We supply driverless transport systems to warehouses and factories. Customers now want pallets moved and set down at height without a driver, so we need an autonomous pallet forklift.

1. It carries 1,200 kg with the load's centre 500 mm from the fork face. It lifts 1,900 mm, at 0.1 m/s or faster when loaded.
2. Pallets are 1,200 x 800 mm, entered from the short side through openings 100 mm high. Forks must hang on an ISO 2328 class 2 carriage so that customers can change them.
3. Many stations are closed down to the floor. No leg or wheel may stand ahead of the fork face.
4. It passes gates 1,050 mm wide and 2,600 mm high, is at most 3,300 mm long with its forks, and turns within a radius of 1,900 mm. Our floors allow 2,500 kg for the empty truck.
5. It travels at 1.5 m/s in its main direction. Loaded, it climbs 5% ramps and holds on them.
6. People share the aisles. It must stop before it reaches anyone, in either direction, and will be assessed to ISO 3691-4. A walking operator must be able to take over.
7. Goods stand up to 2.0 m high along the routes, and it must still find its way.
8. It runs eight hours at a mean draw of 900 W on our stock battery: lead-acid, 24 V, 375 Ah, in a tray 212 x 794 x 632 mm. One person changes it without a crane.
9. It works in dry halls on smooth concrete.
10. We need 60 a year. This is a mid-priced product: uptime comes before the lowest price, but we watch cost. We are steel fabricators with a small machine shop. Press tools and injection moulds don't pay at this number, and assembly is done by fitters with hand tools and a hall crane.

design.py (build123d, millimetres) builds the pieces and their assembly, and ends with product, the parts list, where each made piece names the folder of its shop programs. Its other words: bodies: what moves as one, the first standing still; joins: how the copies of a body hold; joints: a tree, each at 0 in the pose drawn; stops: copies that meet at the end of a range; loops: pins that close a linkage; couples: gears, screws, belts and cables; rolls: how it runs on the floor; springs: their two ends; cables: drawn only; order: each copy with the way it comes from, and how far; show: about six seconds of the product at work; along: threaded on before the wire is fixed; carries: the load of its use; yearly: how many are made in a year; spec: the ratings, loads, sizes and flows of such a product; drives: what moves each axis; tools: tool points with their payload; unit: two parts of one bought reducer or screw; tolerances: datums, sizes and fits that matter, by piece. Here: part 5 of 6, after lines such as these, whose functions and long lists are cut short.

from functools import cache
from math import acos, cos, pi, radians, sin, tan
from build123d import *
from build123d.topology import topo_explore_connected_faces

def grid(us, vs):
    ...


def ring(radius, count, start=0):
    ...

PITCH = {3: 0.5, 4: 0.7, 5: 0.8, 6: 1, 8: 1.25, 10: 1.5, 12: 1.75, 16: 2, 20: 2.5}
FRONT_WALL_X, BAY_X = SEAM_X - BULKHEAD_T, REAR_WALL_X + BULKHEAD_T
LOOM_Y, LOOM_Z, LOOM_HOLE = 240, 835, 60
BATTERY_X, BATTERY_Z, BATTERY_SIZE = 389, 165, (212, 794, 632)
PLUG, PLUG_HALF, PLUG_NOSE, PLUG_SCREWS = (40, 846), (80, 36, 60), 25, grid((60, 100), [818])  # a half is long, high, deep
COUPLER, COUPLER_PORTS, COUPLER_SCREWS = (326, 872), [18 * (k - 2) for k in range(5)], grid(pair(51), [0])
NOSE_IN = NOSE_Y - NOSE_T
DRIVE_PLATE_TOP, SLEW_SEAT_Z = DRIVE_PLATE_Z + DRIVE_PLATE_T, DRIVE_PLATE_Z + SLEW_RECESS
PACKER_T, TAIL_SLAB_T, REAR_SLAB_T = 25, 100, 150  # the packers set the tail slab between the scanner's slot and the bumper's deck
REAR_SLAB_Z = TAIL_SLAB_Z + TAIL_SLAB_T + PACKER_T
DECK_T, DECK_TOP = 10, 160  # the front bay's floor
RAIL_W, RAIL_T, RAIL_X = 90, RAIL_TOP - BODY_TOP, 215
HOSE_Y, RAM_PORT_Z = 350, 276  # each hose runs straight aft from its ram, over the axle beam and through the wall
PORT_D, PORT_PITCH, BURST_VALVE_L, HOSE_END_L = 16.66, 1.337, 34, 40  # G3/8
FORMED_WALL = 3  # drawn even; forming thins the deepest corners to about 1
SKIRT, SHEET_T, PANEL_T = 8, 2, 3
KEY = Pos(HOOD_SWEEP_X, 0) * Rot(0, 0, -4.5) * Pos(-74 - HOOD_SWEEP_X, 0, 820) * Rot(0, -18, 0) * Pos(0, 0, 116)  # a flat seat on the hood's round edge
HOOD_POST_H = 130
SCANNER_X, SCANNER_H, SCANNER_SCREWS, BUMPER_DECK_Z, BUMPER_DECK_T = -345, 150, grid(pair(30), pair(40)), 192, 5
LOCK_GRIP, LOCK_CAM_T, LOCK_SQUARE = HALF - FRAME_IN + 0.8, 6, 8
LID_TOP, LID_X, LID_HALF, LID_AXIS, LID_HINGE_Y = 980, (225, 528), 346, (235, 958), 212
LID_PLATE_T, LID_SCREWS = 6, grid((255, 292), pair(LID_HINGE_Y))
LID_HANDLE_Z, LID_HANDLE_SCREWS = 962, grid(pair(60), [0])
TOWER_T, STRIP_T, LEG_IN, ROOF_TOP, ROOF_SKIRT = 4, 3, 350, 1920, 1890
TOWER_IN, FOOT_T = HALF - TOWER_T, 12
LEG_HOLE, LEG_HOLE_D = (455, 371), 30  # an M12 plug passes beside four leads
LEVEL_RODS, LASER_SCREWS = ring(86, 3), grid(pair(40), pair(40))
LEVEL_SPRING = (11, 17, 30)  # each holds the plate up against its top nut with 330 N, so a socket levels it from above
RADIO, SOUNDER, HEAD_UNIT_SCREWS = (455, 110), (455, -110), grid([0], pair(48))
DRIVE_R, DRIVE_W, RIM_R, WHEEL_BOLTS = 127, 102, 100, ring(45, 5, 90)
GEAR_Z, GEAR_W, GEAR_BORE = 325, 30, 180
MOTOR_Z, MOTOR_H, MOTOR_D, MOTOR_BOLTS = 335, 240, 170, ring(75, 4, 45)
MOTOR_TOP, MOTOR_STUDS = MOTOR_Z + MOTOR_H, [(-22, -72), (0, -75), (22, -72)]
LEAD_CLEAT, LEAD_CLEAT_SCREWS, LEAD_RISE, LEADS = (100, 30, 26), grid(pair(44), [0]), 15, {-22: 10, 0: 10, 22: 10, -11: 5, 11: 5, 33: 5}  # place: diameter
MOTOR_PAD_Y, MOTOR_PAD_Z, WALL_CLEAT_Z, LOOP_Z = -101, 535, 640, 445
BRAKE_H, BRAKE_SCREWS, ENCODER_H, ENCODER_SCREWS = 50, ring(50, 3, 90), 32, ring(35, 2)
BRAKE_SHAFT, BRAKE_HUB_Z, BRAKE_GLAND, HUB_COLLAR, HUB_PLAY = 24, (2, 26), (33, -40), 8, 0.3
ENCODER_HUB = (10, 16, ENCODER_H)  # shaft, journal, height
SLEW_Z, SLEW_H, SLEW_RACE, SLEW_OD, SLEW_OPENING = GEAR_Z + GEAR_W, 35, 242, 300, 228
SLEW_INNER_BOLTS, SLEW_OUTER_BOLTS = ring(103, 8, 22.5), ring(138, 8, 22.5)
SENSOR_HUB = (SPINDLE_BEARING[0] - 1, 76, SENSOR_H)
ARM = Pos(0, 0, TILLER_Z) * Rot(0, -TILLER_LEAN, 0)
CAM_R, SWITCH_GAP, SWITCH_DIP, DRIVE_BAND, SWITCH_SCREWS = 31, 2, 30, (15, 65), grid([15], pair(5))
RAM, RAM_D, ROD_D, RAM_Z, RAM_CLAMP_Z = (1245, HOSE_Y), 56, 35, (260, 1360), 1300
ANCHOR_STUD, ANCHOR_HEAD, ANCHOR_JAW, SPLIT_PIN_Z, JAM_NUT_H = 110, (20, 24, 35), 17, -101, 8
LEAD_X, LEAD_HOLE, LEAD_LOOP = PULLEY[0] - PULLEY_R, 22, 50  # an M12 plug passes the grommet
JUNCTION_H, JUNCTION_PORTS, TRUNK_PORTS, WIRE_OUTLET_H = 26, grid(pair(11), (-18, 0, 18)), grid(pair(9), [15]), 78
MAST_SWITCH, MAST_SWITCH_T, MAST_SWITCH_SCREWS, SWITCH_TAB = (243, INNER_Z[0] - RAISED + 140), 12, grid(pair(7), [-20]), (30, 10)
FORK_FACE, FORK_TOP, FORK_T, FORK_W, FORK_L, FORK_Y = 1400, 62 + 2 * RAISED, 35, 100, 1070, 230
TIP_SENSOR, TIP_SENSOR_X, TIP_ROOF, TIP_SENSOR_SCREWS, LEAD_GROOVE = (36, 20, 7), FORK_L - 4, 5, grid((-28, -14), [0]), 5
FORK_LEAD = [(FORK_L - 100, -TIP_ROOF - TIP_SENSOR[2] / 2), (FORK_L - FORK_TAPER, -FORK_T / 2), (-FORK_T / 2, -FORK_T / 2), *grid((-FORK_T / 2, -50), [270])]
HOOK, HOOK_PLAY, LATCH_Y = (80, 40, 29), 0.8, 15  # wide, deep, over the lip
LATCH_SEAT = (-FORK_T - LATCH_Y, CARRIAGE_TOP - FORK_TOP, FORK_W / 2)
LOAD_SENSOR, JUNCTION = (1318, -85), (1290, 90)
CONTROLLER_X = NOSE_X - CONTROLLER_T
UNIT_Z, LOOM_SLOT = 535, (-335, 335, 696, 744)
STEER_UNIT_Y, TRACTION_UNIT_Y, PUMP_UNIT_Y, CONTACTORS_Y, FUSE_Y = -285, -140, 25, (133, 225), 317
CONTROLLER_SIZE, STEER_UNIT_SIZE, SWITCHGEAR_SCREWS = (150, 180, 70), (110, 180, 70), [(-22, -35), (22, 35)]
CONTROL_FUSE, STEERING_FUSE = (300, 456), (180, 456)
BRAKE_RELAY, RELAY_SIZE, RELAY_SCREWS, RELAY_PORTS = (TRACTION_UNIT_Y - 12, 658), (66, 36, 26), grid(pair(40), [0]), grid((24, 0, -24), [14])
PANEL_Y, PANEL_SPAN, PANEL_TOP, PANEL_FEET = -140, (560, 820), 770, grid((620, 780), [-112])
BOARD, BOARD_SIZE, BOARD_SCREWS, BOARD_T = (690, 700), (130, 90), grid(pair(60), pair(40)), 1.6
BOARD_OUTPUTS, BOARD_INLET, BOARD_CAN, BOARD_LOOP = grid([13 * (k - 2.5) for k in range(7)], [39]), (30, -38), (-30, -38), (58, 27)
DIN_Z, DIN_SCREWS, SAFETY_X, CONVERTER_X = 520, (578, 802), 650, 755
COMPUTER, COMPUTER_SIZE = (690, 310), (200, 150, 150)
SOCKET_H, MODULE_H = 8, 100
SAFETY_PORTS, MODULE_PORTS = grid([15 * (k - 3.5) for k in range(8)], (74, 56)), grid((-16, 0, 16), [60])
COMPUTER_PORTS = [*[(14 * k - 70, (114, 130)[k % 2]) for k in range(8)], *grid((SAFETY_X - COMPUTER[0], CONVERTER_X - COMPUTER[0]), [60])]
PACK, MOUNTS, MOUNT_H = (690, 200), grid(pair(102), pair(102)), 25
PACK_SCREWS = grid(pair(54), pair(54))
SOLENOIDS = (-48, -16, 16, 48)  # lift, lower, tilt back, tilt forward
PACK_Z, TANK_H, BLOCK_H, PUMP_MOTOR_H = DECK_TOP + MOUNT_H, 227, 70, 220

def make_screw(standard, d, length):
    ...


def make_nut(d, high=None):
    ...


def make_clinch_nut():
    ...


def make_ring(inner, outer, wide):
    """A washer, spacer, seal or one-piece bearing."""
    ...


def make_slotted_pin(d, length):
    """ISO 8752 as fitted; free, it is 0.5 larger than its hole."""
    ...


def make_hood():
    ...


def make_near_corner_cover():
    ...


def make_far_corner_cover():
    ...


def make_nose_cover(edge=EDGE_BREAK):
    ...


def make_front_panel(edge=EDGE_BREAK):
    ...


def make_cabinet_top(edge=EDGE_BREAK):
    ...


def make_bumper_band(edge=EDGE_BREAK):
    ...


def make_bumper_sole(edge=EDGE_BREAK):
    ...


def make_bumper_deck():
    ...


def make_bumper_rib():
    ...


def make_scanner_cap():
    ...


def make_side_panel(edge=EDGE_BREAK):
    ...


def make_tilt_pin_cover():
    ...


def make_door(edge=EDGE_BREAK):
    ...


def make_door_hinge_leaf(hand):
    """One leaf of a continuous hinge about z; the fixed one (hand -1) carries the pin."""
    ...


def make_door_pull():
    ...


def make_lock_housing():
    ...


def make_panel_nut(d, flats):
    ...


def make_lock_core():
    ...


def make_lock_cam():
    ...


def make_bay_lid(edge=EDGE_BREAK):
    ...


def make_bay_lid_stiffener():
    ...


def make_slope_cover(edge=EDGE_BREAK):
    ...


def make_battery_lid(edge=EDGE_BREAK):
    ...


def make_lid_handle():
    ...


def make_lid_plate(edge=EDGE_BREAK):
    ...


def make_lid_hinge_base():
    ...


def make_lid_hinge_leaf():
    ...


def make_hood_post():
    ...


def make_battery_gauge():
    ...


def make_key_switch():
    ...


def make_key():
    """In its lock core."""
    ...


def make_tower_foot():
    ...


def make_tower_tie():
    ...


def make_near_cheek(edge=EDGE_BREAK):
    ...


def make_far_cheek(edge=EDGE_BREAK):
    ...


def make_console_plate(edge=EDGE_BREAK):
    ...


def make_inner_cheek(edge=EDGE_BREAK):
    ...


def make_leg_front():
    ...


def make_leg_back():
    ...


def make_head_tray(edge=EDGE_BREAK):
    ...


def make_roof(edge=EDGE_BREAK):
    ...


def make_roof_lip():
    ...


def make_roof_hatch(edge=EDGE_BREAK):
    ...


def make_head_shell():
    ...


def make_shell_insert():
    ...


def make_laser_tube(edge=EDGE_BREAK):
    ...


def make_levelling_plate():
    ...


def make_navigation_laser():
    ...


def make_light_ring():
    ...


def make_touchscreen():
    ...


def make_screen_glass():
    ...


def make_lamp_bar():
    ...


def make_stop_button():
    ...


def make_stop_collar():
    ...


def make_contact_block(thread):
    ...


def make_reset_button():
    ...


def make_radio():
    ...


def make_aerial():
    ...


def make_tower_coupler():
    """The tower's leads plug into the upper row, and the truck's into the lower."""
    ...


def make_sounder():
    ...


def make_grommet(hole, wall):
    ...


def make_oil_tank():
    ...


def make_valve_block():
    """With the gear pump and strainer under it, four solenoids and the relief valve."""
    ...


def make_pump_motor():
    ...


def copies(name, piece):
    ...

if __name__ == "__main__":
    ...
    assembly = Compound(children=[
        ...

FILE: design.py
        *copies("Mount nut", make_nut(8)),  # Mount nut
        *copies("Oil tank", make_oil_tank()),  # Oil tank
        *copies("Valve block", make_valve_block()),  # Valve block
        *copies("Pump motor", make_pump_motor()),  # Pump motor
        *copies("Power pack screw", make_screw("ISO4762", 8, 90)),  # Power pack screw
        *copies("Unit screw", make_screw("ISO4762", 5, 12)),  # Unit screw
        *copies("Computer screw", make_screw("ISO4762", 5, 12)),  # Computer screw
        *copies("Rail screw", make_screw("ISO7380", 5, 8)),  # Rail screw
        *copies("Height encoder screw", make_screw("ISO4762", 5, 12)),  # Height encoder screw
        *copies("Encoder screw", make_screw("ISO4762", 4, 12)),  # Encoder screw
        *copies("Tiller sensor screw", make_screw("ISO4762", 4, 12)),  # Tiller sensor screw
        *copies("Tiller switch screw", make_screw("ISO4762", 3, 12)),  # Tiller switch screw
        *copies("Inclinometer screw", make_screw("ISO4762", 4, 12)),  # Inclinometer screw
        *copies("Chain sensor screw", make_screw("ISO4762", 4, 12)),  # Chain sensor screw
        *copies("Mast junction screw", make_screw("ISO4762", 4, 12)),  # Mast junction screw
        *copies("Shelf screw", make_screw("ISO4762", 4, 12)),  # Shelf screw
        *copies("Tower tie", make_tower_tie()),  # Tower tie
        *copies("Tower foot", make_tower_foot()),  # Tower foot
        *copies("Tower bolt", make_screw("ISO4017", 12, 40)),  # Tower bolt
        *copies("Tower dowel", make_slotted_pin(10, 30)),  # Tower dowel
        *copies("Near cheek", make_near_cheek()),  # Near cheek
        *copies("Far cheek", make_far_cheek()),  # Far cheek
        *copies("Inner cheek", make_inner_cheek()),  # Inner cheek
        *copies("Leg front", make_leg_front()),  # Leg front
        *copies("Leg back", make_leg_back()),  # Leg back
        *copies("Head tray", make_head_tray()),  # Head tray
        *copies("Roof", make_roof()),  # Roof
        *copies("Roof lip", make_roof_lip()),  # Roof lip
        *copies("Laser tube", make_laser_tube()),  # Laser tube
        *copies("Tray grommet", make_grommet(LEG_HOLE_D, STRIP_T)),  # Tray grommet
        *copies("Leg grommet", make_grommet(LEG_HOLE_D, RAIL_T + FOOT_T)),  # Leg grommet
        *copies("Tower coupler", make_tower_coupler()),  # Tower coupler
        *copies("Coupler screw", make_screw("ISO4762", 4, 12)),  # Coupler screw
        *copies("Roof hatch", make_roof_hatch()),  # Roof hatch
        *copies("Hatch screw", make_screw("ISO7380", 4, 6)),  # Hatch screw
        *copies("Head shell", make_head_shell()),  # Head shell
        *copies("Shell insert", make_shell_insert()),  # Shell insert
        *copies("Shell screw", make_screw("ISO7380", 6, 16)),  # Shell screw
        *copies("Levelling rod", make_screw("ROD", 10, 180)),  # Levelling rod
        *copies("Levelling nut", make_nut(10)),  # Levelling nut
        *copies("Levelling spring", make_ring(*LEVEL_SPRING)),  # Levelling spring
        *copies("Levelling plate", make_levelling_plate()),  # Levelling plate
        *copies("Navigation laser", make_navigation_laser()),  # Navigation laser
        *copies("Laser screw", make_screw("ISO7380", 6, 16)),  # Laser screw
        *copies("Light ring", make_light_ring()),  # Light ring
        *copies("Console plate", make_console_plate()),  # Console plate
        *copies("Touchscreen", make_touchscreen()),  # Touchscreen
        *copies("Screen glass", make_screen_glass()),  # Screen glass
        *copies("Lamp bar", make_lamp_bar()),  # Lamp bar
        *copies("Console screw", make_screw("ISO7380", 4, 12)),  # Console screw
        *copies("Stop collar", make_stop_collar()),  # Stop collar
        *copies("Emergency stop button", make_stop_button()),  # Emergency stop button
        *copies("Stop contact block", make_contact_block(22)),  # Stop contact block
        *copies("Reset button", make_reset_button()),  # Reset button
        *copies("Reset contact block", make_contact_block(16)),  # Reset contact block
        *copies("Radio", make_radio()),  # Radio
        *copies("Aerial", make_aerial()),  # Aerial
        *copies("Aerial nut", make_panel_nut(12, 17)),  # Aerial nut
        *copies("Sounder", make_sounder()),  # Sounder
        *copies("Tray screw", make_screw("ISO7380", 5, 12)),  # Tray screw
        *copies("Hood", make_hood()),  # Hood
        *copies("Hood post", make_hood_post()),  # Hood post
        *copies("Hood sleeve", make_ring(8.4, 16, FORMED_WALL)),  # Hood sleeve
        *copies("Hood washer", make_ring(8.4, 24, 2)),  # Hood washer
        *copies("Hood screw", make_screw("ISO7380", 8, 16)),  # Hood screw
        *copies("Battery gauge", make_battery_gauge()),  # Battery gauge
        *copies("Key switch", make_key_switch()),  # Key switch
        *copies("Key", make_key()),  # Key
        *copies("Key switch nut", make_panel_nut(22, 27)),  # Key switch nut
        *copies("Near corner cover", make_near_corner_cover()),  # Near corner cover
        *copies("Far corner cover", make_far_corner_cover()),  # Far corner cover
        *copies("Corner washer", make_ring(10.5, 30, 2.5)),  # Corner washer
        *copies("Corner screw", make_screw("ISO7380", 10, 25)),  # Corner screw
        *copies("Nose cover", make_nose_cover()),  # Nose cover
        *copies("Wing screw", make_screw("ISO7380", 10, 25)),  # Wing screw
        *copies("Nose clinch nut", make_clinch_nut()),  # Nose clinch nut
        *copies("Cabinet top", make_cabinet_top()),  # Cabinet top
        *copies("Top clinch nut", make_clinch_nut()),  # Top clinch nut
        *copies("Cabinet top screw", make_screw("ISO7380", 6, 10)),  # Cabinet top screw
        *copies("Front panel", make_front_panel()),  # Front panel
        *copies("Front panel screw", make_screw("ISO7380", 6, 10)),  # Front panel screw
        *copies("Bumper band", make_bumper_band()),  # Bumper band
        *copies("Bumper sole", make_bumper_sole()),  # Bumper sole
        *copies("Bumper deck", make_bumper_deck()),  # Bumper deck
        *copies("Bumper rib", make_bumper_rib()),  # Bumper rib
        *copies("Bumper screw", make_screw("ISO7380", 10, 25)),  # Bumper screw
        *copies("Band screw", make_screw("ISO7380", 6, 8)),  # Band screw
        *copies("Scanner screw", make_screw("ISO4762", 5, 12)),  # Scanner screw
        *copies("Scanner cap", make_scanner_cap()),  # Scanner cap
        *copies("Scanner cap screw", make_screw("ISO7380", 5, 10)),  # Scanner cap screw
        *copies("Side panel", make_side_panel()),  # Side panel
        *copies("Side panel screw", make_screw("ISO7380", 8, 16)),  # Side panel screw
        *copies("Tilt pin cover", make_tilt_pin_cover()),  # Tilt pin cover
        *copies("Pin cover screw", make_screw("ISO7380", 5, 12)),  # Pin cover screw
        *copies("Door", make_door()),  # Door
        *copies("Door hinge frame leaf", make_door_hinge_leaf(-1)),  # Door hinge frame leaf
        *copies("Door hinge door leaf", make_door_hinge_leaf(1)),  # Door hinge door leaf
        *copies("Frame leaf screw", make_screw("ISO7380", 5, 12)),  # Frame leaf screw
        *copies("Door leaf screw", make_screw("ISO7380", 5, 10)),  # Door leaf screw
        *copies("Door leaf nut", make_nut(5)),  # Door leaf nut
        *copies("Door pull", make_door_pull()),  # Door pull
        *copies("Lock housing", make_lock_housing()),  # Lock housing
        *copies("Lock core", make_lock_core()),  # Lock core
        *copies("Lock nut", make_panel_nut(19, 24)),  # Lock nut
        *copies("Lock cam", make_lock_cam()),  # Lock cam
        *copies("Lock cam washer", make_ring(5.3, 15, 2)),  # Lock cam washer
        *copies("Lock cam screw", make_screw("ISO7380", 5, 10)),  # Lock cam screw

        *copies("Slope cover", make_slope_cover()),  # Slope cover
        *copies("Slope clinch nut", make_clinch_nut()),  # Slope clinch nut
        *copies("Slope screw", make_screw("ISO7380", 6, 12)),  # Slope screw
        *copies("Bay lid", make_bay_lid()),  # Bay lid
        *copies("Bay lid stiffener", make_bay_lid_stiffener()),  # Bay lid stiffener
        *copies("Stiffener screw", make_screw("ISO7380", 6, 10)),  # Stiffener screw
        *copies("Bay lid screw", make_screw("ISO7380", 6, 10)),  # Bay lid screw
        *copies("Battery lid", make_battery_lid()),  # Battery lid
        *copies("Lid plate", make_lid_plate()),  # Lid plate
        *copies("Lid screw", make_screw("ISO10642", 6, 16)),  # Lid screw
        *copies("Lid handle", make_lid_handle()),  # Lid handle
        *copies("Lid handle screw", make_screw("ISO7380", 5, 12)),  # Lid handle screw
        *copies("Lid hinge base", make_lid_hinge_base()),  # Lid hinge base
        *copies("Lid hinge leaf", make_lid_hinge_leaf()),  # Lid hinge leaf
        *copies("Lid hinge screw", make_screw("ISO4762", 6, 16)),  # Lid hinge screw
    ])

# ---------------------------------------------------------------- parts list

S235, S355, DC01, C45, CRMO, ALUMINIUM = "mild steel S235", "structural steel S355", "steel DC01", "steel C45", "alloy steel 42CrMo4", "aluminium 6061-T6"
RED, GREY, BLACK = "#c4122a paint", "#2c2f31 paint", "#1a1b1c paint"
RED_PLASTIC, GREY_PLASTIC, PLASTIC, RUBBER, TYRE = "#c4122a plastic", "#2c2f31 plastic", "black plastic", "black rubber", "#6b4a25 plastic"
STEEL, ZINC, BLACKENED = "steel", "zinc steel", "blackened steel"
GEARBOX = "helical and spiral bevel wheel gearbox 24:1 for 16 kN wheel load, oil filled"
DRIVE_WHEEL = "drive wheel 254 x 102, polyurethane on iron, 16 kN"
SLEWING = "four-point slewing ball bearing 180 x 300, sealed"
TRACTION_MOTOR = "AC traction motor 24 V 3 kW, 13 N m, up to 3000 rpm"
BRAKE = "two-stage spring-applied brake 24 V 30 W, 14 and 24 N m, hub 24 with keyway"
TRACTION_ENCODER = "two-channel hollow-shaft safety encoder 24 V"
TILLER_SENSOR = "hollow-shaft angle encoder 24 V, two channels"
STEERING_MOTOR = "brushless steering motor 24 V 300 W with planetary gearbox 40:1, frame 90, long output nose for 4 kN radial"
STEERING_ENCODER = "two-channel multi-turn absolute safety encoder 24 V with bearing block"
LIFT_RAM = "single-acting hydraulic cylinder, rod 35, stroke 950, 180 bar"
TILT_RAM = "double-acting hydraulic cylinder 63/32, stroke 40, 180 bar, with load-holding valve"
MAST_ROLLER = "mast guide ball bearing 35 x 79.4 x 21, sealed"
CABLE_PULLEY = "cable pulley 90 on its axle bolt"
BATTERY = "lead-acid traction battery 24 V 375 Ah in its tray"
BED_ROLLER = "steel conveyor roller 50 x 212 on ball bearings, axle 17, 3 kN"
BATTERY_CONNECTOR = "keyed battery connector pair 320 A, DIN 43589"
KEY_SWITCH = "key switch 22 mm, 24 V 20 A, with detents at off, manual and automatic"
THUMB_THROTTLE = "snap-in Hall-effect thumb throttle 5 V, spring-centred"
BELLY_BUTTON = "snap-in emergency reverse button 24 V, two contacts, spring return"
FEELER_SWITCH = "rotary limit switch 24 V with rod lever, spring return"
TOUCHSCREEN = "touchscreen 5.7 inch 24 V 8 W, Ethernet"
DOOR_HINGE = "continuous friction hinge 50 x 600"
CAM_LOCK = "quarter-turn cam lock 19 mm with detent"
LID_HINGE = "torque hinge 8 N m"


def made(material, finish):
    return {"material": material, "finish": finish}


def bought(name, finish, grams, threads=(), material=None):
    return {"bought": name, "finish": finish, "grams": grams, **({"threads": list(threads)} if threads else {}), **({"material": material} if material else {})}


def thread(male, d, start, end, pitch=None):
    return {"male": male, "d": d, "pitch": pitch or PITCH[d], "from": start, "to": end}


def female(d, points, z, depth):
    return [thread(False, d, (x, y, z), (x, y, z + depth)) for x, y in points]


def hub_thread(shaft, journal, high):
    z = high + HUB_PLAY + HUB_COLLAR / 2
    return [thread(False, 4, (-shaft / 2 - 6, 0, z), (-shaft / 2, 0, z))]


def circlip(d, standard=471):
    return {"bought": f"circlip DIN {standard} {d}", "finish": BLACKENED, "material": "spring steel", "flexible": True}


PIECES = {
    # Chassis
    "Side plate": made(S355, RED),
    "Bulkhead": made(S355, RED),
    "Battery floor": made(S355, RED),
    "Battery guide": made(S355, RED),
    "Battery end stop": made(S355, RED),
    "Nose plate": made(S355, RED),
    "Drive plate": made(S355, RED),
    "Ballast shelf": made(S355, RED),
    "Top rail": made(S355, RED),
    "Frame plate": made(S355, RED),
    "Floor plate": made(S355, RED),
    "Cross wall": made(S355, RED),
    "Wall cap": made(S355, RED),
    "Scanner shelf": made(S355, RED),
    "Near wheel guard": made(S355, RED),
    "Far wheel guard": made(S355, RED),
    "Axle beam": made(S355, RED),
    "Pivot lug": made(S355, RED),
    "Tilt anchor": made(S355, RED),
    "Cable post": made(S355, RED),
    "Cover post": made(S355, RED),
    "Ledge": made(S355, RED),
    "Steering stop": made(S355, RED),
    "Ballast packer": made(S235, BLACK),
    "Tail ballast": made(S235, BLACK),
    "Rear ballast": made(S235, BLACK),
    "Top ballast": made(S235, BLACK),
    "Ballast stud": {"bought": "ROD M16x340 with thread lock"},
    "Top ballast stud": {"bought": "ROD M16x290 with thread lock"},
    "Ballast nut": {"bought": "ISO4032 M16 with thread lock"},
    "Wear shim": bought("pack of four shim washers 11 x 60 x 2", ZINC, 170),
    "Anti tip pad": made(S355, ZINC),
    "Pad screw": {"bought": "ISO4762 M10x25 with thread lock"},
    # Load wheels
    "Stub axle": made(C45, BLACKENED),
    "Axle screw": {"bought": "ISO4762 M12x35 with thread lock"},
    "Load wheel hub": made(S355, BLACKENED),
    "Load tyre": bought("polyurethane tread 200 x 100, bonded to the blasted hub", TYRE, 1400, material="polyurethane"),
    "Wheel bearing inner": bought("ball bearing 6208-2RS", STEEL, 180),
    "Wheel bearing outer": bought("ball bearing 6208-2RS", STEEL, 190),
    "Wheel spacer": made(S355, BLACKENED),
    "Axle cap": made(S355, ZINC),
    "Axle cap screw": {"bought": "ISO10642 M10x25 with thread lock"},
    # Drive unit and steering
    "Gearbox housing": bought(GEARBOX, "grey paint", 24000, female(10, SLEW_INNER_BOLTS, GEAR_Z, -19) + female(8, MOTOR_BOLTS, MOTOR_Z, -24), "cast iron"),
    "Wheel shaft": bought(GEARBOX, STEEL, 5500, female(12, WHEEL_BOLTS, 30, 20)),
    "Layshaft": bought(GEARBOX, STEEL, 3500),
    "Input pinion": bought(GEARBOX, STEEL, 170),
    "Wheel shaft bearing": bought(GEARBOX, STEEL, 480),
    "Layshaft bearing": bought(GEARBOX, STEEL, 150),
    "Wheel shaft seal": bought(GEARBOX, RUBBER, 25, material="NBR"),
    "Drive rim": bought(DRIVE_WHEEL, "grey paint", 8500, material="cast iron"),
    "Drive tyre": bought(DRIVE_WHEEL, TYRE, 2400, material="polyurethane"),
    "Wheel bolt": {"bought": "ISO4762 M12x35 with thread lock"},
    "Ring gear": made(CRMO, BLACKENED),
    "Slewing inner ring": bought(SLEWING, STEEL, 5300),
    "Slewing outer ring": bought(SLEWING, STEEL, 5900, female(10, SLEW_OUTER_BOLTS, SLEW_SEAT_Z - SLEW_Z, -SLEW_H)),
    "Ring gear screw": {"bought": "ISO4762 M10x70 with thread lock"},
    "Slewing screw": {"bought": "ISO4762 M10x45 with thread lock"},
    "Motor stator": bought(TRACTION_MOTOR, "aluminium", 17000, female(6, BRAKE_SCREWS, MOTOR_H, -14)
                           + [thread(False, 5, *[(x, MOTOR_PAD_Y + depth, MOTOR_PAD_Z - MOTOR_Z) for depth in (0, 12)]) for x, v in LEAD_CLEAT_SCREWS]),
    "Motor rotor": bought(TRACTION_MOTOR, STEEL, 9000),
    "Motor bearing": bought(TRACTION_MOTOR, STEEL, 130),
    "Motor stud": {"bought": "ROD M8x270 with thread lock"},
    "Motor nut": {"bought": "ISO4032 M8 with thread lock"},
    "Traction brake": bought(BRAKE, ZINC, 2700, female(4, ENCODER_SCREWS, BRAKE_H, -10)),
    "Brake disc": bought(BRAKE, STEEL, 300),
    "Brake screw": {"bought": "ISO4762 M6x60 with thread lock"},
    "Traction encoder": bought(TRACTION_ENCODER, "aluminium", 200),
    "Encoder hub": bought(TRACTION_ENCODER, STEEL, 50, hub_thread(*ENCODER_HUB)),
    "Hub set screw": {"bought": "ISO4026 M4x6 with thread lock"},
    "Lead cleat": bought("split cable cleat for three 10 and three 5 mm cables", PLASTIC, 75, material="PA6-GF30"),
    "Lead cleat screw": {"bought": "ISO4762 M5x35 with nylon locking patch"},
    "Steering motor": bought(STEERING_MOTOR, BLACK, 6500),
    "Steering motor shaft": bought(STEERING_MOTOR, STEEL, 650),
    "Steering encoder": bought(STEERING_ENCODER, "aluminium", 1000),
    "Steering encoder shaft": bought(STEERING_ENCODER, STEEL, 650),
    "Steering pinion": made(CRMO, BLACKENED),
    "Pinion circlip": circlip(22),
    "Steering screw": {"bought": "ISO4762 M8x25 with thread lock"},
    # Tiller
    "Tiller plate": made(S355, BLACK),
    "Tiller plate screw": {"bought": "ISO4762 M8x25 with thread lock"},
    "Tiller housing": made(ALUMINIUM, "aluminium"),
    "Housing screw": {"bought": "ISO4762 M8x25 with thread lock"},
    "Spindle bearing inner": bought("ball bearing 61914-2RS", STEEL, 170),
    "Spindle bearing outer": bought("ball bearing 61914-2RS", STEEL, 180),
    "Tiller spindle": made(C45, BLACKENED),
    "Spindle circlip": circlip(70),
    "Tiller sensor": bought(TILLER_SENSOR, PLASTIC, 70),
    "Tiller sensor hub": bought(TILLER_SENSOR, "aluminium", 50, hub_thread(*SENSOR_HUB)),
    "Swivel ring": made(S355, ZINC),
    "Swivel screw": {"bought": "ISO4762 M6x20 with thread lock"},
    "Swivel stop": made(S355, BLACK),
    "Turret plate": made(S355, BLACK),
    "Turret screw": {"bought": "ISO10642 M6x16 with thread lock"},
    "Clevis lug": made(S355, BLACK),
    "Tiller stop": made(S355, BLACK),
    "Tiller switch": bought("inductive proximity sensor 24 V, 28 x 16 x 10, range 4 mm", PLASTIC, 20, female(3, SWITCH_SCREWS, 0, 10)),
    "Tiller arm": made(S235, RED),
    "Knuckle plate": made(S355, RED),
    "Tiller bush": bought("flanged bronze bush 16 x 18 x 6", "bronze", 5, material="bronze"),
    "Tiller pin": made(C45, BLACKENED),
    "Tiller circlip": circlip(16),
    "Gas spring": bought("gas spring 6/15, 400 N, 80 mm stroke, 250 long", BLACK, 110),
    "Spring pin": bought("slotted spring pin ISO 8752 8 x 50", BLACKENED, 12, material="spring steel"),
    "Spring foot pin": bought("clevis pin with circlip groove, 8 x 73", BLACKENED, 33, material=C45),
    "Foot pin circlip": circlip(8),
    "Tiller cowl": made("PA12", RED_PLASTIC),
    "Tiller base": made("PA12", PLASTIC),
    "Cowl screw": {"bought": "ISO7380 M5x18 with thread lock"},
    "Tiller head": made("PA12", RED_PLASTIC),
    "Head screw": {"bought": "ISO7380 M4x12 with thread lock"},
    "Tiller handle": made("PA12", PLASTIC),
    "Handle screw": {"bought": "TAPPING 4.2x25"},
    "Throttle": bought(THUMB_THROTTLE, RED_PLASTIC, 20, material="PA6"),
    "Throttle wing": bought(THUMB_THROTTLE, RED_PLASTIC, 25, material="PA6"),
    "Keypad": bought("self-adhesive CAN keypad 24 V: lift, lower, horn", PLASTIC, 35),
    "Belly switch": bought(BELLY_BUTTON, PLASTIC, 28, material="PA6"),
    "Belly button": bought(BELLY_BUTTON, RED_PLASTIC, 17, material="PA6"),
    # Outer mast
    "Outer channel": made(S355, BLACK),
    "Mast cross bar": made(S355, BLACK),
    "Mast cross plate": made(S355, BLACK),
    "Lower rib": made(S355, BLACK),
    "Tilt rib": made(S355, BLACK),
    "Anchor rib": made(S355, BLACK),
    "Mast lug": made(S355, BLACK),
    "Tilt lug": made(S355, BLACK),
    "Ram foot": made(S355, BLACK),
    "Ram collar": made(S355, BLACK),
    "Switch tab": made(S355, BLACK),
    "Pivot bush": made("phosphor bronze", "bronze"),
    "Pivot shim": bought("pack of shim washers DIN 988 30 x 42", STEEL, 16),
    "Pivot pin": made(C45, BLACKENED),
    "Pivot circlip": circlip(30),
    "Ram barrel": bought(LIFT_RAM, BLACK, 8500, female(12, [(0, 0)], 0, 18) + [thread(False, PORT_D, (-28, 0, RAM_PORT_Z - RAM_Z[0]), (-14, 0, RAM_PORT_Z - RAM_Z[0]), PORT_PITCH)]),
    "Ram rod": bought(LIFT_RAM, "chrome", 8900, female(12, [(0, 0)], 0, -22)),
    "Ram foot screw": {"bought": "ISO4762 M12x35 with thread lock"},
    "Ram head bolt": {"bought": "ISO4017 M12x40 with thread lock"},
    "Burst valve": bought("hose-burst valve G3/8", ZINC, 100, [thread(True, PORT_D, (0, 0, z), (0, 0, z - 12), PORT_PITCH) for z in (0, BURST_VALVE_L)]),
    "Hose end": bought("crimped hose end with G3/8 swivel nut", ZINC, 90, [thread(False, PORT_D, (0, 0, -10), (0, 0, 0), PORT_PITCH)], "steel"),
    "Tilt barrel": bought(TILT_RAM, BLACK, 6500),
    "Tilt rod": bought(TILT_RAM, "chrome", 2400),
    "Tilt pin": made(CRMO, BLACKENED),
    "Tilt circlip": circlip(25),
    "Mast guard": made(S235, BLACK),
    "Guard spacer": bought("steel spacer 6.5 x 16 x 25", ZINC, 33),
    "Guard screw": {"bought": "ISO7380 M6x40 with thread lock"},
    "Height encoder": bought("draw-wire encoder 24 V, 1.25 m, CANopen", PLASTIC, 450),
    "Inclinometer": bought("inclinometer, absolute tilt encoder 24 V, CANopen", PLASTIC, 60),
    "Chain sensor": bought("inductive slack-chain sensor 24 V, range 4 mm, on its stand", "aluminium", 90),
    "Mast switch": bought("inductive safety sensor 24 V, two channels, 40 x 26 x 12, range 6 mm", PLASTIC, 25, female(4, MAST_SWITCH_SCREWS, 0, 8)),
    "Mast switch screw": {"bought": "ISO4762 M4x16 with thread lock"},
    "Chain anchor": bought("leaf chain anchor bolt M16 x 110, cross-drilled", BLACKENED, 250, [thread(True, 16, (0, 0, 0), (0, 0, -ANCHOR_STUD))]),
    "Anchor tube": bought("steel spacer 17 x 22 x 40", BLACKENED, 48),
    "Anchor spring": bought("compression spring 3 x 29, ground ends, free length 68, 7.2 N/mm", BLACKENED, 38, material="spring steel"),
    "Anchor washer": {"bought": "ISO7089 M16"},
    "Anchor lock nut": {"bought": "ISO4032 M16"},
    "Anchor nut": {"bought": "ISO4032 M16"},
    "Anchor jam nut": {"bought": "ISO4035 M16"},
    "Anchor split pin": {**bought("split pin ISO 1234 4 x 28", ZINC, 3, material="steel"), "set": True},
    "Lead grommet": bought("push-in sleeve grommet 22", RUBBER, 6, material="rubber"),
    "Spring eye": bought("eye screw M6 x 12 with thread lock", BLACKENED, 7, [thread(True, 6, (0, 0, 0), (0, 0, -12))], "steel"),
    "Lead spring": bought("extension spring 1.2 x 12 with two hooks, free length 110, 0.22 N/mm, initial tension 5 N", BLACKENED, 24, material="spring steel"),
    "Lead grip": bought("wire mesh cable grip with offset eye, for a 6 mm cable", BLACKENED, 8, material="steel"),
    # Inner mast
    "Near inner channel": made(S355, BLACK),
    "Far inner channel": made(S355, BLACK),
    "Top tie": made(S355, BLACK),
    "Head beam": made(S355, BLACK),
    "Chain keeper": made(S355, BLACK),
    "Wire end": bought("swaged wire terminal M4", ZINC, 5, [thread(True, 4, (0, 0, 0), (0, 0, 8))]),
    "Bottom tie": made(S355, BLACK),
    "Carriage stop": made(S355, ZINC),
    "Carriage stop screw": {"bought": "ISO4762 M10x40 with thread lock"},
    "Sheave bracket": made(S355, BLACK),
    "Sheave stub": made(S355, BLACK),
    "Sheave bearing inner": bought("double-row ball bearing 3207-2RS", STEEL, 210),
    "Sheave bearing outer": bought("double-row ball bearing 3207-2RS", STEEL, 230),
    "Chain sheave": made(C45, BLACKENED),
    "Sheave ring": circlip(72, 472),
    "Sheave circlip": circlip(35),
    "Pulley bracket": made(S355, BLACK),
    "Cable keeper": made(S235, BLACK),
    "Pulley axle": bought(CABLE_PULLEY, BLACKENED, 23, [thread(True, 8, (0, 0, 0), (0, 0, -10))]),
    "Cable pulley": bought(CABLE_PULLEY, PLASTIC, 30, material="PA6"),
    "Roller stub": made(S355, BLACK),
    "Roller inner ring": bought(MAST_ROLLER, STEEL, 280),
    "Mast roller": bought(MAST_ROLLER, STEEL, 380),
    "Pad shim": bought("pack of mast roller shim washers 9 x 45", STEEL, 24),
    "Thrust pad": made("phosphor bronze", "bronze"),
    "Thrust pad screw": {"bought": "ISO10642 M8x20 with thread lock"},
    # Carriage and forks
    "Carriage cheek": made(S355, BLACK),
    "Carriage shelf": made(S355, BLACK),
    "Carriage bar": made(S355, BLACK),
    "Fork": bought("forged fork arm ISO 2328 class 2A, 100 x 35 x 1070, with sensor pocket and lead groove, proof tested to ISO 2330", GREY, 40300,
                   [thread(False, 20, (LATCH_SEAT[0], LATCH_SEAT[1] + HOOK[2], LATCH_SEAT[2]), LATCH_SEAT)], CRMO),
    "Fork latch": bought("index plunger M20", BLACKENED, 150, [thread(True, 20, (0, 0, 0), (0, 0, -24))]),
    "Fork tip sensor": bought("flat laser obstacle sensor 24 V, range 0.5 m, with test input and M12 lead", PLASTIC, 15, female(4, TIP_SENSOR_SCREWS, 0, -TIP_SENSOR[2])),
    "Tip sensor screw": {"bought": "ISO10642 M4x12 with thread lock"},
    "Backrest upright": made(S355, BLACK),
    "Backrest rail": made(S235, BLACK),
    "Backrest screw": {"bought": "ISO7380 M10x25 with thread lock"},
    "Load sensor": bought("ultrasonic load sensor 24 V", PLASTIC, 60),
    "Feeler switch": bought(FEELER_SWITCH, PLASTIC, 110),
    "Feeler rod": bought(FEELER_SWITCH, PLASTIC, 30),
    "Feeler screw": {"bought": "ISO4762 M4x35 with thread lock"},
    "Junction box": bought("M12 junction box, six ports", PLASTIC, 140),
    "Safety scanner": bought("safety laser scanner 24 V 7 W", PLASTIC, 1150, female(5, SCANNER_SCREWS, 0, -12)),
    "Fork scanner screw": {"bought": "ISO4762 M5x20 with thread lock"},
    # Battery, power electronics, controls and hydraulics
    "Battery tray": bought(BATTERY, RED, 48000, material="steel"),
    "Battery": bought(BATTERY, PLASTIC, 252000),
    "Bed roller axle": bought(BED_ROLLER, ZINC, 400),
    "Bed roller": bought(BED_ROLLER, ZINC, 650),
    "Battery cleat": made(S355, RED),
    "Battery stop": made(S235, ZINC),
    "Battery stop screw": {"bought": "ISO4762 M8x50 with nylon locking patch"},
    "Battery socket": bought(BATTERY_CONNECTOR, PLASTIC, 300),
    "Battery plug": bought(BATTERY_CONNECTOR, PLASTIC, 300),
    "Plug screw": {"bought": "ISO4762 M6x16 with thread lock"},
    "Wall grommet": bought("push-in grommet 36", RUBBER, 12, material="rubber"),
    "Grommet": bought("push-in grommet 60", RUBBER, 15, material="rubber"),
    "Controller plate": made(ALUMINIUM, "aluminium"),
    "Controller plate screw": {"bought": "ISO4762 M6x20 with thread lock"},
    "Slot grommet": bought("self-adhesive grommet strip", RUBBER, 35, material="rubber"),
    "Traction controller": bought("AC traction controller 24 V 375 A, CAN, with key input, precharge and brake output", PLASTIC, 1700),
    "Pump controller": bought("AC pump controller 24 V 250 A, CAN, with key input and precharge", PLASTIC, 1700),
    "Steering controller": bought("steering controller 24 V 50 A, CAN, with key input and precharge", PLASTIC, 1000),
    "Contactor": bought("contactor 24 V 400 A with mirror contact", ZINC, 900),
    "Main fuse": bought("slow fuse 315 A in its holder", PLASTIC, 200),
    "Control fuse": bought("blade fuse 20 A in its holder", PLASTIC, 25),
    "Steering fuse": bought("bolt-down fuse 50 A in its holder", PLASTIC, 35),
    "Control fuse screw": {"bought": "ISO4762 M4x12 with thread lock"},
    "Brake relay": bought("safety relay module 24 V 6 A, two circuits of two force-guided contacts in series, with feedback", "yellow plastic", 110),
    "Brake relay screw": {"bought": "ISO4762 M4x12 with thread lock"},
    "Control panel": made(S355, ZINC),
    "Control panel screw": {"bought": "ISO4762 M6x12 with thread lock"},
    "Cable clamp": bought("steel cable clamp for two 6 mm cables", BLACKENED, 12),
    "Cable clamp screw": {"bought": "ISO4762 M4x16 with thread lock"},
    "Cable clip": bought("lined steel cable clamp for one 6 mm cable", BLACKENED, 4),
    "Cable clip screw": {"bought": "ISO4762 M4x10 with thread lock"},
    "Output board": bought("output board 24 V 5 A, CAN, with a differently keyed socket for each valve", "green", 60, material="FR4"),
    "Board spacer": bought("hexagon spacer M3 x 10, male and female", "brass", 2, female(3, [(0, 0)], 10, -7) + [thread(True, 3, (0, 0, 0), (0, 0, -5))]),
    "Board screw": {"bought": "ISO4762 M3x6 with thread lock"},
    "DIN rail": bought("DIN rail TH35-7.5", ZINC, 85),
    "Safety controller": bought("safety controller 24 V 6 W with 6 A relay outputs and rail clip", "yellow plastic", 600),
    "Converter": bought("isolated DC/DC converter 24 V 240 W, wide input of 9 to 36 volts, fused, with rail clip", "aluminium", 750),
    "Computer": bought("fanless vehicle computer 24 V 40 W, CAN and Ethernet", "aluminium", 2800),
    "Rubber mount": bought("anti-vibration mount 30 x 25, two M8 studs, cut to length", RUBBER, 45, [thread(True, 8, (0, 0, 0), (0, 0, 1 - DECK_T)), thread(True, 8, (0, 0, MOUNT_H), (0, 0, MOUNT_H + 16))]),
    "Mount nut": {"bought": "ISO4032 M8 with thread lock"},
    "Oil tank": bought("steel oil tank 6 l with foot, filled", BLACK, 12500, female(8, PACK_SCREWS, TANK_H, -18), "steel"),
    "Valve block": bought("hydraulic manifold 180 bar with 2.6 cc gear pump, strainer, check and relief valves and four 24 V solenoids with differently keyed sockets: "
                          "lift, pressure-compensated proportional lowering, tilt back, tilt forward", "aluminium", 7500),
    "Pump motor": bought("AC pump motor 24 V 3 kW, 2600 rpm", BLACK, 16000),
    "Power pack screw": {"bought": "ISO4762 M8x90 with thread lock"},
    "Unit screw": {"bought": "ISO4762 M5x12 with thread lock"},
    "Computer screw": {"bought": "ISO4762 M5x12 with thread lock"},
    "Rail screw": {"bought": "ISO7380 M5x8 with thread lock"},
    "Height encoder screw": {"bought": "ISO4762 M5x12 with thread lock"},
    "Encoder screw": {"bought": "ISO4762 M4x12 with thread lock"},
    "Tiller sensor screw": {"bought": "ISO4762 M4x12 with thread lock"},
    "Tiller switch screw": {"bought": "ISO4762 M3x12 with thread lock"},
    "Inclinometer screw": {"bought": "ISO4762 M4x12 with thread lock"},
    "Chain sensor screw": {"bought": "ISO4762 M4x12 with thread lock"},
    "Mast junction screw": {"bought": "ISO4762 M4x12 with thread lock"},
    "Shelf screw": {"bought": "ISO4762 M4x12 with thread lock"},
    # Sensor tower
    "Tower tie": made(S355, GREY),
    "Tower foot": made(S355, GREY),
    "Tower bolt": {"bought": "ISO4017 M12x40 with thread lock"},
    "Tower dowel": bought("slotted spring pin ISO 8752 10 x 30", BLACKENED, 11, material="spring steel"),
    "Near cheek": made(S235, GREY),
    "Far cheek": made(S235, GREY),
    "Inner cheek": made(S235, GREY),
    "Leg front": made(DC01, GREY),
    "Leg back": made(S235, GREY),
    "Head tray": made(DC01, GREY),
    "Roof": made(S235, GREY),
    "Roof lip": made(DC01, GREY),
    "Laser tube": made(DC01, GREY),
    "Tray grommet": bought("push-in grommet 30", RUBBER, 4, material="rubber"),
    "Leg grommet": bought("push-in sleeve grommet 30", RUBBER, 12, material="rubber"),
    "Tower coupler": bought("M12 coupler block, five ways", PLASTIC, 130),
    "Coupler screw": {"bought": "ISO4762 M4x12 with thread lock"},
    "Roof hatch": made(DC01, GREY),
    "Hatch screw": {"bought": "ISO7380 M4x6 with thread lock"},
    "Head shell": made("ABS", GREY_PLASTIC),
    "Shell insert": bought("knurled flanged press-in insert M6", "brass", 6, female(6, [(0, 0)], 0, -12)),
    "Shell screw": {"bought": "ISO7380 M6x16 with nylon locking patch"},
    "Levelling rod": {"bought": "ROD M10x180 with thread lock"},
    "Levelling nut": {"bought": "ISO4032 M10 with nylon locking patch"},
    "Levelling spring": bought("compression spring 3 x 17, ground ends, free length 36, 55 N/mm", ZINC, 18, material="spring steel"),
    "Levelling plate": made(S235, BLACK),
    "Navigation laser": bought("360 degree navigation lidar 24 V 36 W, Ethernet", GREY_PLASTIC, 2400, female(6, LASER_SCREWS, 0, 12)),
    "Laser screw": {"bought": "ISO7380 M6x16 with thread lock"},
    "Light ring": bought("self-adhesive blue LED strip 24 V 7 W", "#4a2bff plastic", 80),
    "Console plate": made(DC01, "#45484b paint"),
    "Touchscreen": bought(TOUCHSCREEN, "aluminium", 800),
    "Screen glass": bought(TOUCHSCREEN, "#8098b5 plastic", 45),
    "Lamp bar": bought("LED indicator lamp bar 24 V 3 W", "#b9aa96 plastic", 60),
    "Console screw": {"bought": "ISO7380 M4x12 with thread lock"},
    "Stop collar": bought("yellow guard collar for a 22 mm button", "yellow plastic", 20),
    "Emergency stop button": bought("emergency stop mushroom head 22 mm, twist release", "red plastic", 40, [thread(True, 22, (0, 0, 0), (0, 0, -24), 1)]),
    "Stop contact block": bought("contact block, two NC, 24 V 6 A", PLASTIC, 35, [thread(False, 22, (0, 0, 0), (0, 0, -20), 1)]),
    "Reset button": bought("push button head 16 mm", "white plastic", 10, [thread(True, 16, (0, 0, 0), (0, 0, -22), 1)]),
    "Reset contact block": bought("contact block, one NO, 24 V 6 A", PLASTIC, 25, [thread(False, 16, (0, 0, 0), (0, 0, -20), 1)]),
    "Radio": bought("WLAN client 24 V 5 W", "aluminium", 360, female(5, HEAD_UNIT_SCREWS, 0, 10)),
    "Aerial": bought("WLAN whip aerial, panel mount M12 x 1", RUBBER, 25, [thread(True, 12, (0, 0, 0), (0, 0, -14), 1)]),
    "Aerial nut": bought("panel nut M12 x 1", ZINC, 5, [thread(False, 12, (0, 0, 0), (0, 0, 5), 1)]),
    "Sounder": bought("warning sounder 24 V 2 W", PLASTIC, 150, female(5, HEAD_UNIT_SCREWS, 0, 10)),
    "Tray screw": {"bought": "ISO7380 M5x12 with thread lock"},
    # Covers and bumper
    "Hood": made("ABS", GREY_PLASTIC),
    "Hood post": bought("hexagon spacer M8 x 130, male and female", ZINC, 250, female(8, [(0, 0)], HOOD_POST_H, -16) + [thread(True, 8, (0, 0, 0), (0, 0, -10))]),
    "Hood sleeve": bought("steel spacer sleeve 8.4 x 16 x 3", ZINC, 1),
    "Hood washer": bought("large washer ISO 7093 M8", BLACKENED, 6),
    "Hood screw": {"bought": "ISO7380 M8x16 with nylon locking patch"},
    "Battery gauge": bought("charge gauge 52 mm 24 V with spring clip", PLASTIC, 110),
    "Key switch": bought(KEY_SWITCH, "chrome", 70, [thread(True, 22, (0, 0, 0), (0, 0, -40), 1)]),
    "Key": bought(KEY_SWITCH, "chrome", 25),
    "Key switch nut": bought("panel nut M22 x 1", ZINC, 10, [thread(False, 22, (0, 0, 0), (0, 0, 5), 1)]),
    "Near corner cover": made("ABS", RED_PLASTIC),
    "Far corner cover": made("ABS", RED_PLASTIC),
    "Corner washer": bought("large washer ISO 7093 M10", ZINC, 12),
    "Corner screw": {"bought": "ISO7380 M10x25 with nylon locking patch", "finish": ZINC},
    "Nose cover": made(DC01, RED),
    "Wing screw": {"bought": "ISO7380 M10x25 with nylon locking patch", "finish": ZINC},
    "Nose clinch nut": {"bought": "CLINCH M6"},
    "Cabinet top": made(DC01, GREY),
    "Top clinch nut": {"bought": "CLINCH M6"},
    "Cabinet top screw": {"bought": "ISO7380 M6x10 with thread lock"},
    "Front panel": made(DC01, "#c4c6c2 paint"),
    "Front panel screw": {"bought": "ISO7380 M6x10 with thread lock", "finish": ZINC},
    "Bumper band": made(S235, BLACK),
    "Bumper sole": made(S235, BLACK),
    "Bumper deck": made(S235, BLACK),
    "Bumper rib": made(S235, BLACK),
    "Bumper screw": {"bought": "ISO7380 M10x25 with nylon locking patch", "finish": ZINC},
    "Band screw": {"bought": "ISO7380 M6x8 with thread lock", "finish": ZINC},
    "Scanner screw": {"bought": "ISO4762 M5x12 with thread lock"},
    "Scanner cap": made("PA12", PLASTIC),
    "Scanner cap screw": {"bought": "ISO7380 M5x10 with thread lock"},
    "Side panel": made(DC01, RED),
    "Side panel screw": {"bought": "ISO7380 M8x16 with thread lock", "finish": ZINC},
    "Tilt pin cover": made(DC01, BLACK),
    "Pin cover screw": {"bought": "ISO7380 M5x12 with thread lock"},
    "Door": made(DC01, RED),
    "Door hinge frame leaf": bought(DOOR_HINGE, RED, 420),
    "Door hinge door leaf": bought(DOOR_HINGE, RED, 300),
    "Frame leaf screw": {"bought": "ISO7380 M5x12 with thread lock"},
    "Door leaf screw": {"bought": "ISO7380 M5x10 with thread lock"},
    "Door leaf nut": {"bought": "ISO4032 M5"},
    "Door pull": bought("snap-in recessed pull 118 x 36", PLASTIC, 22, material="PA6"),
    "Lock housing": bought(CAM_LOCK, BLACK, 25, [thread(True, 19, (0, 0, 0), (0, 0, -17), 1)]),
    "Lock core": bought(CAM_LOCK, BLACK, 15, female(5, [(0, 0)], 0.5 - LOCK_GRIP - LOCK_CAM_T, 10)),
    "Lock nut": bought("panel nut M19 x 1", ZINC, 8, [thread(False, 19, (0, 0, 0), (0, 0, 5), 1)]),
    "Lock cam": made(S355, ZINC),
    "Lock cam washer": bought("heavy washer DIN 7349 M5", ZINC, 2),
    "Lock cam screw": {"bought": "ISO7380 M5x10 with thread lock"},
    "Slope cover": made(DC01, RED),
    "Slope clinch nut": {"bought": "CLINCH M6"},
    "Slope screw": {"bought": "ISO7380 M6x12 with thread lock"},
    "Bay lid": made(DC01, RED),
    "Bay lid stiffener": made(S235, ZINC),
    "Stiffener screw": {"bought": "ISO7380 M6x10 with thread lock", "finish": ZINC},
    "Bay lid screw": {"bought": "ISO7380 M6x10 with thread lock"},
    "Battery lid": made(DC01, RED),
    "Lid plate": made(S235, RED),
    "Lid screw": {"bought": "ISO10642 M6x16 with thread lock"},
    "Lid handle": bought("bow handle 120, tapped M5", BLACK, 55, female(5, LID_HANDLE_SCREWS, 0, 12), "aluminium"),
    "Lid handle screw": {"bought": "ISO7380 M5x12 with thread lock"},
    "Lid hinge base": bought(LID_HINGE, BLACK, 300),
    "Lid hinge leaf": bought(LID_HINGE, BLACK, 160, female(6, [(x - LID_AXIS[0], 0) for x, y in LID_SCREWS if y > 0], LID_TOP - SHEET_T - LID_AXIS[1], -10)),
    "Lid hinge screw": {"bought": "ISO4762 M6x16 with thread lock"},
}
for piece_name, entry in PIECES.items():
    if "bought" not in entry:
        entry["folder"] = piece_name.lower().replace(" ", "_")

# ---------------------------------------------------------------- cables, hoses and chains


def run(d, finish, *way):
    """A cable along a line of corners, each rounded to four diameters. A body's name holds for the points after it."""
    body, points, through = "chassis", [], []
    for item in way:
        if isinstance(item, str):
            body = item
        else:
            points.append((body, Vector(item)))
    for k, (body, p) in enumerate(points):
        before, after = p - points[max(k - 1, 0)][1], points[min(k + 1, len(points) - 1)][1] - p
        if not before.length or not after.length or before.get_angle(after) < 1:
            through.append([body, p, (before + after).normalized()])
        else:
            cut = min(4 * d * max(tan(radians(before.get_angle(after)) / 2), 0.4), before.length * (0.9 if k == 1 else 0.49), after.length * (0.9 if k == len(points) - 2 else 0.49))
            through += [[body, p - before.normalized() * cut, before.normalized()], [body, p + after.normalized() * cut, after.normalized()]]
    return {"d": d, "finish": finish, "through": through}


def over(centre, radius, y):
    """Half a turn over a wheel on the inner mast."""
    return [["inner mast", (centre[0] - radius * c, y, centre[1] + radius * s), (s, 0, c)] for c, s in ring(1, 8)[:5]]


STUD_X, MINUS_X, SIGNAL_X, SLOT_Z = CONTROLLER_X - 38, CONTROLLER_X - 61, CONTROLLER_X - 18, (LOOM_SLOT[2] + LOOM_SLOT[3]) / 2
STUD_TOP, STUD_LOW = UNIT_Z + CONTROLLER_SIZE[1] / 2 + 12, UNIT_Z - CONTROLLER_SIZE[1] / 2 - 12
OVER_SLABS_Z = REAR_SLAB_Z + REAR_SLAB_T + 14
PORT_X, PORT_Z, PUMP_TOP = PACK[0] + 80, PACK_Z + TANK_H + BLOCK_H / 2, PACK_Z + TANK_H + BLOCK_H + PUMP_MOTOR_H + 14
LANES = [*grid((-16, -8, 0, 8, 16), (-12, -4, 4, 12)), (0, 20)]
PLUS, SIGNAL = "red rubber", "grey rubber"


def from_stud(y, dz=0, x=STUD_X, z=STUD_TOP):
    """Up from a terminal and through the controller plate's slot."""
    return [(x, y, z), (x, y, SLOT_Z + dz), (-135, y, SLOT_Z + dz)]


def from_plug(unit_y, dx=0):
    """From a controller's signal plug, up beside it and through the slot."""
    x, y = SIGNAL_X + dx, unit_y + (62 if unit_y == STEER_UNIT_Y else -72)
    return [(x, unit_y - 26, STUD_LOW), (x, unit_y - 26, 405), (x, y, 405), (x, y, SLOT_Z - 2 * dx), (-135, y, SLOT_Z - 2 * dx)]


def to_battery_bay(y, dz):
    """Under the hood's rim and through the rear bulkhead."""
    return [(50, y, SLOT_Z + dz), (140, y, SLOT_Z + dz), (220, y, LOOM_Z + dz)]


def link(d, finish, x, a, b, z):
    return run(d, finish, (x, *a), (x, a[0], z), (x, b[0], z), (x, *b))


def loom(lane, target, whole=True):
    """A lane of the signal loom, to its socket on the control panel."""
    y, dz = LANES[lane][0] - LOOM_Y, LANES[lane][1]
    return [*(to_battery_bay(y, dz) if whole else [(470, y, LOOM_Z + dz)]), (target[0][0], y, LOOM_Z + dz), *target]


def into_top(centre, high, port, z):
    """Down from height z into a socket on top of a unit on the control panel."""
    x, y = centre[0] + port[0], PANEL_Y - port[1]
    return [(x, y, z), (x, y, centre[1] + high / 2 + SOCKET_H)]


def safety_socket(k):
    return into_top((SAFETY_X, DIN_Z), MODULE_H, SAFETY_PORTS[k], 700)


def converter_socket(k, z=800):
    return into_top((CONVERTER_X, DIN_Z), MODULE_H, MODULE_PORTS[k], z)


def computer_socket(k, z=640):
    return into_top(COMPUTER, COMPUTER_SIZE[1], COMPUTER_PORTS[k], z)


def board_socket(u, v, high=0):
    return [(BOARD[0] + u, -188, BOARD[1] + v), (BOARD[0] + u, PANEL_Y - 10 - BOARD_T - high, BOARD[1] + v)]


def tower_lead(d, s, k, way, lane, socket):
    """From the tower's head down one leg to its coupler, and the truck's lead from there on."""
    dx, dy = ring(7, 5, -90 * s)[(0, 1, 4, 2, 3)[k]]
    x, y, face, port = LEG_HOLE[0] + dx, s * LEG_HOLE[1] + dy, BAY_X + 22 + SOCKET_H, s * (COUPLER[0] + COUPLER_PORTS[k])
    low, high, turn = COUPLER[1] - 10, COUPLER[1] + 10, face + 25 + 8 * k
    return [run(d, SIGNAL, *way, (x, s * 300 + dy, 1580), (x, y, 1535), (x, y, COUPLER[1]), (x - 50, y, COUPLER[1]), (face + 25, port, high), (face, port, high)),
            run(d, SIGNAL, (face, port, low), (turn, port, low), *[(turn, -200, low)] * (s > 0), *loom(lane, socket, False))]


def to_drive_unit(finish, fixed, x, *end):
    """Through both cleats, with a loop between them that is long enough for a quarter turn each way."""
    wall, motor = LEAD_RISE - NOSE_IN, MOTOR_PAD_Y - LEAD_RISE
    return run(LEADS[x], finish, *fixed, (x, -255, 695), (x, wall, 695), (x, wall, WALL_CLEAT_Z - 15), (x, wall, LOOP_Z),
               "drive unit", (x, motor, LOOP_Z), (x, motor, end[0][2]), *end)


def from_key(k):
    """From one of the key switch's four terminals, down behind the tiller plate."""
    u, v = ring(6, 4, 45)[k]
    terminal, below = ((KEY * Pos(u, v, z)).position for z in (-40, -65))
    return [terminal, below, (u - 100, below.Y, 825), (u - 100, below.Y, 765 + u)]


def junction_port(box, k, top, rise):
    x, y, z = box[0] + JUNCTION_PORTS[k][0], box[1] + JUNCTION_PORTS[k][1], top + JUNCTION_H + SOCKET_H
    return [(x, y, z), (x, y, z + rise)]


def in_arm(*points):
    return [(ARM * Pos(*p)).position for p in points]


def tip_lead(s, port):
    """Along the fork's groove, through a loop that lets the fork shift to its other notches, and to the carriage's junction box."""
    flank = s * FORK_Y + (FORK_W - LEAD_GROOVE) / 2
    groove = [(FORK_FACE + x, flank, FORK_TOP + z) for x, z in FORK_LEAD]
    (x, y, z), low, back = groove[-1], groove[0][2], FORK_FACE + TIP_SENSOR_X - TIP_SENSOR[0]
    socket = junction_port(JUNCTION, port, SHELF_TOP, z - SHELF_TOP - JUNCTION_H - SOCKET_H)
    return run(4, RUBBER, "carriage", (back, s * FORK_Y, low), (back - 12, s * FORK_Y, low), *groove, (x, y, SHELF_TOP), (x, y - LEAD_LOOP, SHELF_TOP),
               (x, y - LEAD_LOOP, z + 12), (x, socket[0][1], z + 12), *socket[::-1])


def relay_socket(k, z):
    """Up to height z from a socket on top of the brake relay."""
    x, y = CONTROLLER_X - RELAY_PORTS[k][1], BRAKE_RELAY[0] - RELAY_PORTS[k][0]
    return [(x, y, BRAKE_RELAY[1] + RELAY_SIZE[1] / 2 + SOCKET_H), (x, y, z)]


def from_relay(k, dz):
    """Up from such a socket and through the controller plate's slot."""
    x, y, z = relay_socket(k, SLOT_Z)[0]
    return from_stud(y, dz, x, z)


# Rails and what hangs on them
#   Battery, 24 V: 320 A plug, 315 A slow fuse and two 400 A contactors in series (70 mm2, 350 A) to the traction (375 A peak) and pump (250 A) controllers.
#     All three motors at their ratings draw 310 A. The pump runs only at creep speed, so the most is 425 A, for the 3 s of a start.
#     Steering controller: from the last contactor through a 50 A fuse of its own (10 mm2).
#     Traction and pump motors: U, V, W of 25 mm2 each. Steering motor: one hybrid cable. First traction encoder channel: traction controller.
#     Brake, 1.25 A: from the traction controller's brake output through the brake relay, which has two contacts in series for each stage's coil.
#     First steering encoder channel and tiller sensor: steering controller.
#   Key line, 24 V: from the main fuse through a 20 A fuse and the key switch (2.5 mm2) to the converter, and to the three controllers' key inputs,
#     which precharge them before the contactors close. With the key off nothing draws current.
#   Control, 24 V, 10 A, from the isolated converter: computer, safety controller and output board. It holds its output down to 9 V in; a start draws a battery
#     that is 80% spent down to 20 V. Deep discharge is the gauge's job: at 80% the computer locks out the lift and sends the truck to be charged.
#   From here on each cable is multi-core and carries its own return; the chassis carries no current.
#     Safety controller: both stop buttons, reset, key position, belly button, tiller switch, both scanners, both slack-chain sensors, both fork tip sensors,
#     the mast switch's two channels, and the second channels of the traction and steering encoders, by which it picks the scanners' fields and watches the speed.
#     It switches the two contactors and the brake relay, whose contacts it reads back, and the board's valve rail. So a stop cuts all three motors,
#     drops the brake whatever the traction controller does and shuts the valves, while the lamps, the sounder and the bus stay on.
#     Computer (CAN, Ethernet and sensor power): navigation laser, touchscreen, radio, keypad and throttles, gauge, controllers, output board, mast and load sensors.
#     Output board, 5 A: lamp bar, sounder, light ring; on its valve rail the lift, proportional lowering and two tilt valves, with their current read back.
POLE_X, POST_X, POST_Y, POST_Z = (FRONT_WALL_X - 15, FRONT_WALL_X - 45), BATTERY_X - 60, 347.5, BATTERY_Z + 621
MODULE_LOW, MODULE_Y = DIN_Z - MODULE_H / 2 - SOCKET_H, PANEL_Y - MODULE_PORTS[0][1]

POWER_CABLES = [
    *[run(15, finish, (POST_X, post, POST_Z), (POST_X, turn, POST_Z), (x, y, PLUG[1]), "battery plug", (x, PLUG[0] - PLUG_HALF[0], PLUG[1]))
      for finish, x, post, turn, y in ((PLUS, POLE_X[0], -POST_Y, -280, -170), (RUBBER, POLE_X[1], POST_Y, -110, -110))],
    *[run(15, finish, *source, *to_battery_bay(y, PLUG[1] - LOOM_Z), (x, y, PLUG[1]), (x, PLUG[0] + PLUG_HALF[0], PLUG[1]))
      for finish, x, y, source in ((PLUS, POLE_X[0], LOOM_Y + 9, from_stud(FUSE_Y, 6, z=UNIT_Z + 50)), (RUBBER, POLE_X[1], LOOM_Y - 9, from_stud(PUMP_UNIT_Y, 10, MINUS_X)))],
    link(15, PLUS, STUD_X, (FUSE_Y, UNIT_Z - 50), (CONTACTORS_Y[1], UNIT_Z - 50), UNIT_Z - 105),
    link(15, PLUS, STUD_X, (CONTACTORS_Y[1], UNIT_Z + 50), (CONTACTORS_Y[0], UNIT_Z + 50), UNIT_Z + 105),
    link(15, PLUS, STUD_X, (CONTACTORS_Y[0], UNIT_Z - 50), (PUMP_UNIT_Y, STUD_LOW), STUD_LOW - 56),
    link(15, PLUS, STUD_X, (PUMP_UNIT_Y, STUD_LOW), (TRACTION_UNIT_Y, STUD_LOW), STUD_LOW - 56),
    *[link(d, RUBBER, MINUS_X, (a, STUD_TOP), (b, STUD_TOP), STUD_TOP + 56) for d, a, b in ((15, PUMP_UNIT_Y, TRACTION_UNIT_Y), (7, TRACTION_UNIT_Y, STEER_UNIT_Y))],
    run(7, PLUS, (STUD_X + 4, CONTACTORS_Y[0], UNIT_Z - 50), (SIGNAL_X, CONTACTORS_Y[0] + 5, STEERING_FUSE[1]), (SIGNAL_X, STEERING_FUSE[0] - 10, STEERING_FUSE[1])),
    run(7, PLUS, (SIGNAL_X, STEERING_FUSE[0] + 10, STEERING_FUSE[1]), (SIGNAL_X, STEERING_FUSE[0] + 42, STEERING_FUSE[1]), (MINUS_X, STEERING_FUSE[0] + 42, OVER_SLABS_Z),
        (MINUS_X, STEER_UNIT_Y + 80, OVER_SLABS_Z), (STUD_X, STEER_UNIT_Y, OVER_SLABS_Z), (STUD_X, STEER_UNIT_Y, STUD_LOW)),
    *[run(10, RUBBER, *from_stud(PUMP_UNIT_Y + 24 * k, -5), *to_battery_bay(LOOM_Y + 13 * k, -5), (580, LOOM_Y + 13 * k, LOOM_Z - 5),
          (PACK[0], PACK[1] + 24 * k, LOOM_Z - 5), (PACK[0], PACK[1] + 24 * k, PUMP_TOP)) for k in (-1, 0, 1)],
    *[to_drive_unit(RUBBER, [*from_stud(TRACTION_UNIT_Y + 24 * k)[:2], (x, TRACTION_UNIT_Y + 24 * k, SLOT_Z)], x, (x, y - 6, MOTOR_TOP + 10)) for k, (x, y) in zip((-1, 0, 1), MOTOR_STUDS)],
    run(10, RUBBER, *from_stud(STEER_UNIT_Y), (-70, STEER_UNIT_Y, 660), (80, STEER_UNIT_Y, 660), (192, -190, 620), (192, -36 - SOCKET_H, 620)),
    run(5, PLUS, (STUD_X + 4, FUSE_Y + 4, UNIT_Z - 50), (SIGNAL_X, FUSE_Y + 25, CONTROL_FUSE[1]), (SIGNAL_X, CONTROL_FUSE[0] + 10, CONTROL_FUSE[1])),
    run(5, PLUS, (SIGNAL_X, CONTROL_FUSE[0] - 10, CONTROL_FUSE[1]), *from_stud(268, -10, SIGNAL_X, CONTROL_FUSE[1]), *from_key(1)[::-1]),
    *[run(5, finish, *source, *to_battery_bay(LOOM_Y + dy, -17), (590, LOOM_Y + dy, LOOM_Z - 17), (590 + dy, 60, 800), *converter_socket(port))
      for finish, dy, port, source in ((PLUS, 4, 2, from_key(0)), (RUBBER, -4, 1, from_stud(PUMP_UNIT_Y + 6, -14, MINUS_X)))],
    run(5, PLUS, *from_plug(PUMP_UNIT_Y), *from_key(2)[::-1]),
]
CONTROL_CABLES = [
    run(6, PLUS, (CONVERTER_X - 16, MODULE_Y, MODULE_LOW), (CONVERTER_X - 16, MODULE_Y, 432), (SAFETY_X + 16, MODULE_Y, 432), (SAFETY_X + 16, MODULE_Y, MODULE_LOW)),
    run(6, PLUS, *computer_socket(9, MODULE_LOW)),
    run(5, SIGNAL, *computer_socket(8, MODULE_LOW)),
    run(6, PLUS, *converter_socket(0, 605)[::-1], *board_socket(*BOARD_INLET)),
    run(6, PLUS, safety_socket(15)[1], (*safety_socket(15)[0][:2], 680), *board_socket(*BOARD_LOOP)),
    run(5, SIGNAL, *computer_socket(7, 630)[::-1], *board_socket(*BOARD_CAN)),
    *[run(5, SIGNAL, *board_socket(u, v, SOCKET_H)[::-1], (BOARD[0] + u, -188, 790), (PACK[0] + dx, 30, 790), (PACK[0] + dx, 30, PORT_Z), (PACK[0] + dx, PACK[1] - 120 - SOCKET_H, PORT_Z))
      for (u, v), dx in zip(BOARD_OUTPUTS[3:], SOLENOIDS)],
    run(5, SIGNAL, *from_plug(TRACTION_UNIT_Y), *loom(0, computer_socket(0))),
    *[link(5, SIGNAL, SIGNAL_X, (TRACTION_UNIT_Y - 26, STUD_LOW), (y - 26, STUD_LOW), 390) for y in (PUMP_UNIT_Y, STEER_UNIT_Y)],
    *[run(5, SIGNAL, (SIGNAL_X, y, UNIT_Z + 28), *from_stud(y, 17, SIGNAL_X)[1:2], (-150 + 10 * k, y, SLOT_Z + 17), (-150 + 10 * k, -120, SLOT_Z + 30), *loom(1 + k, safety_socket(k)))
      for k, y in enumerate(CONTACTORS_Y)],
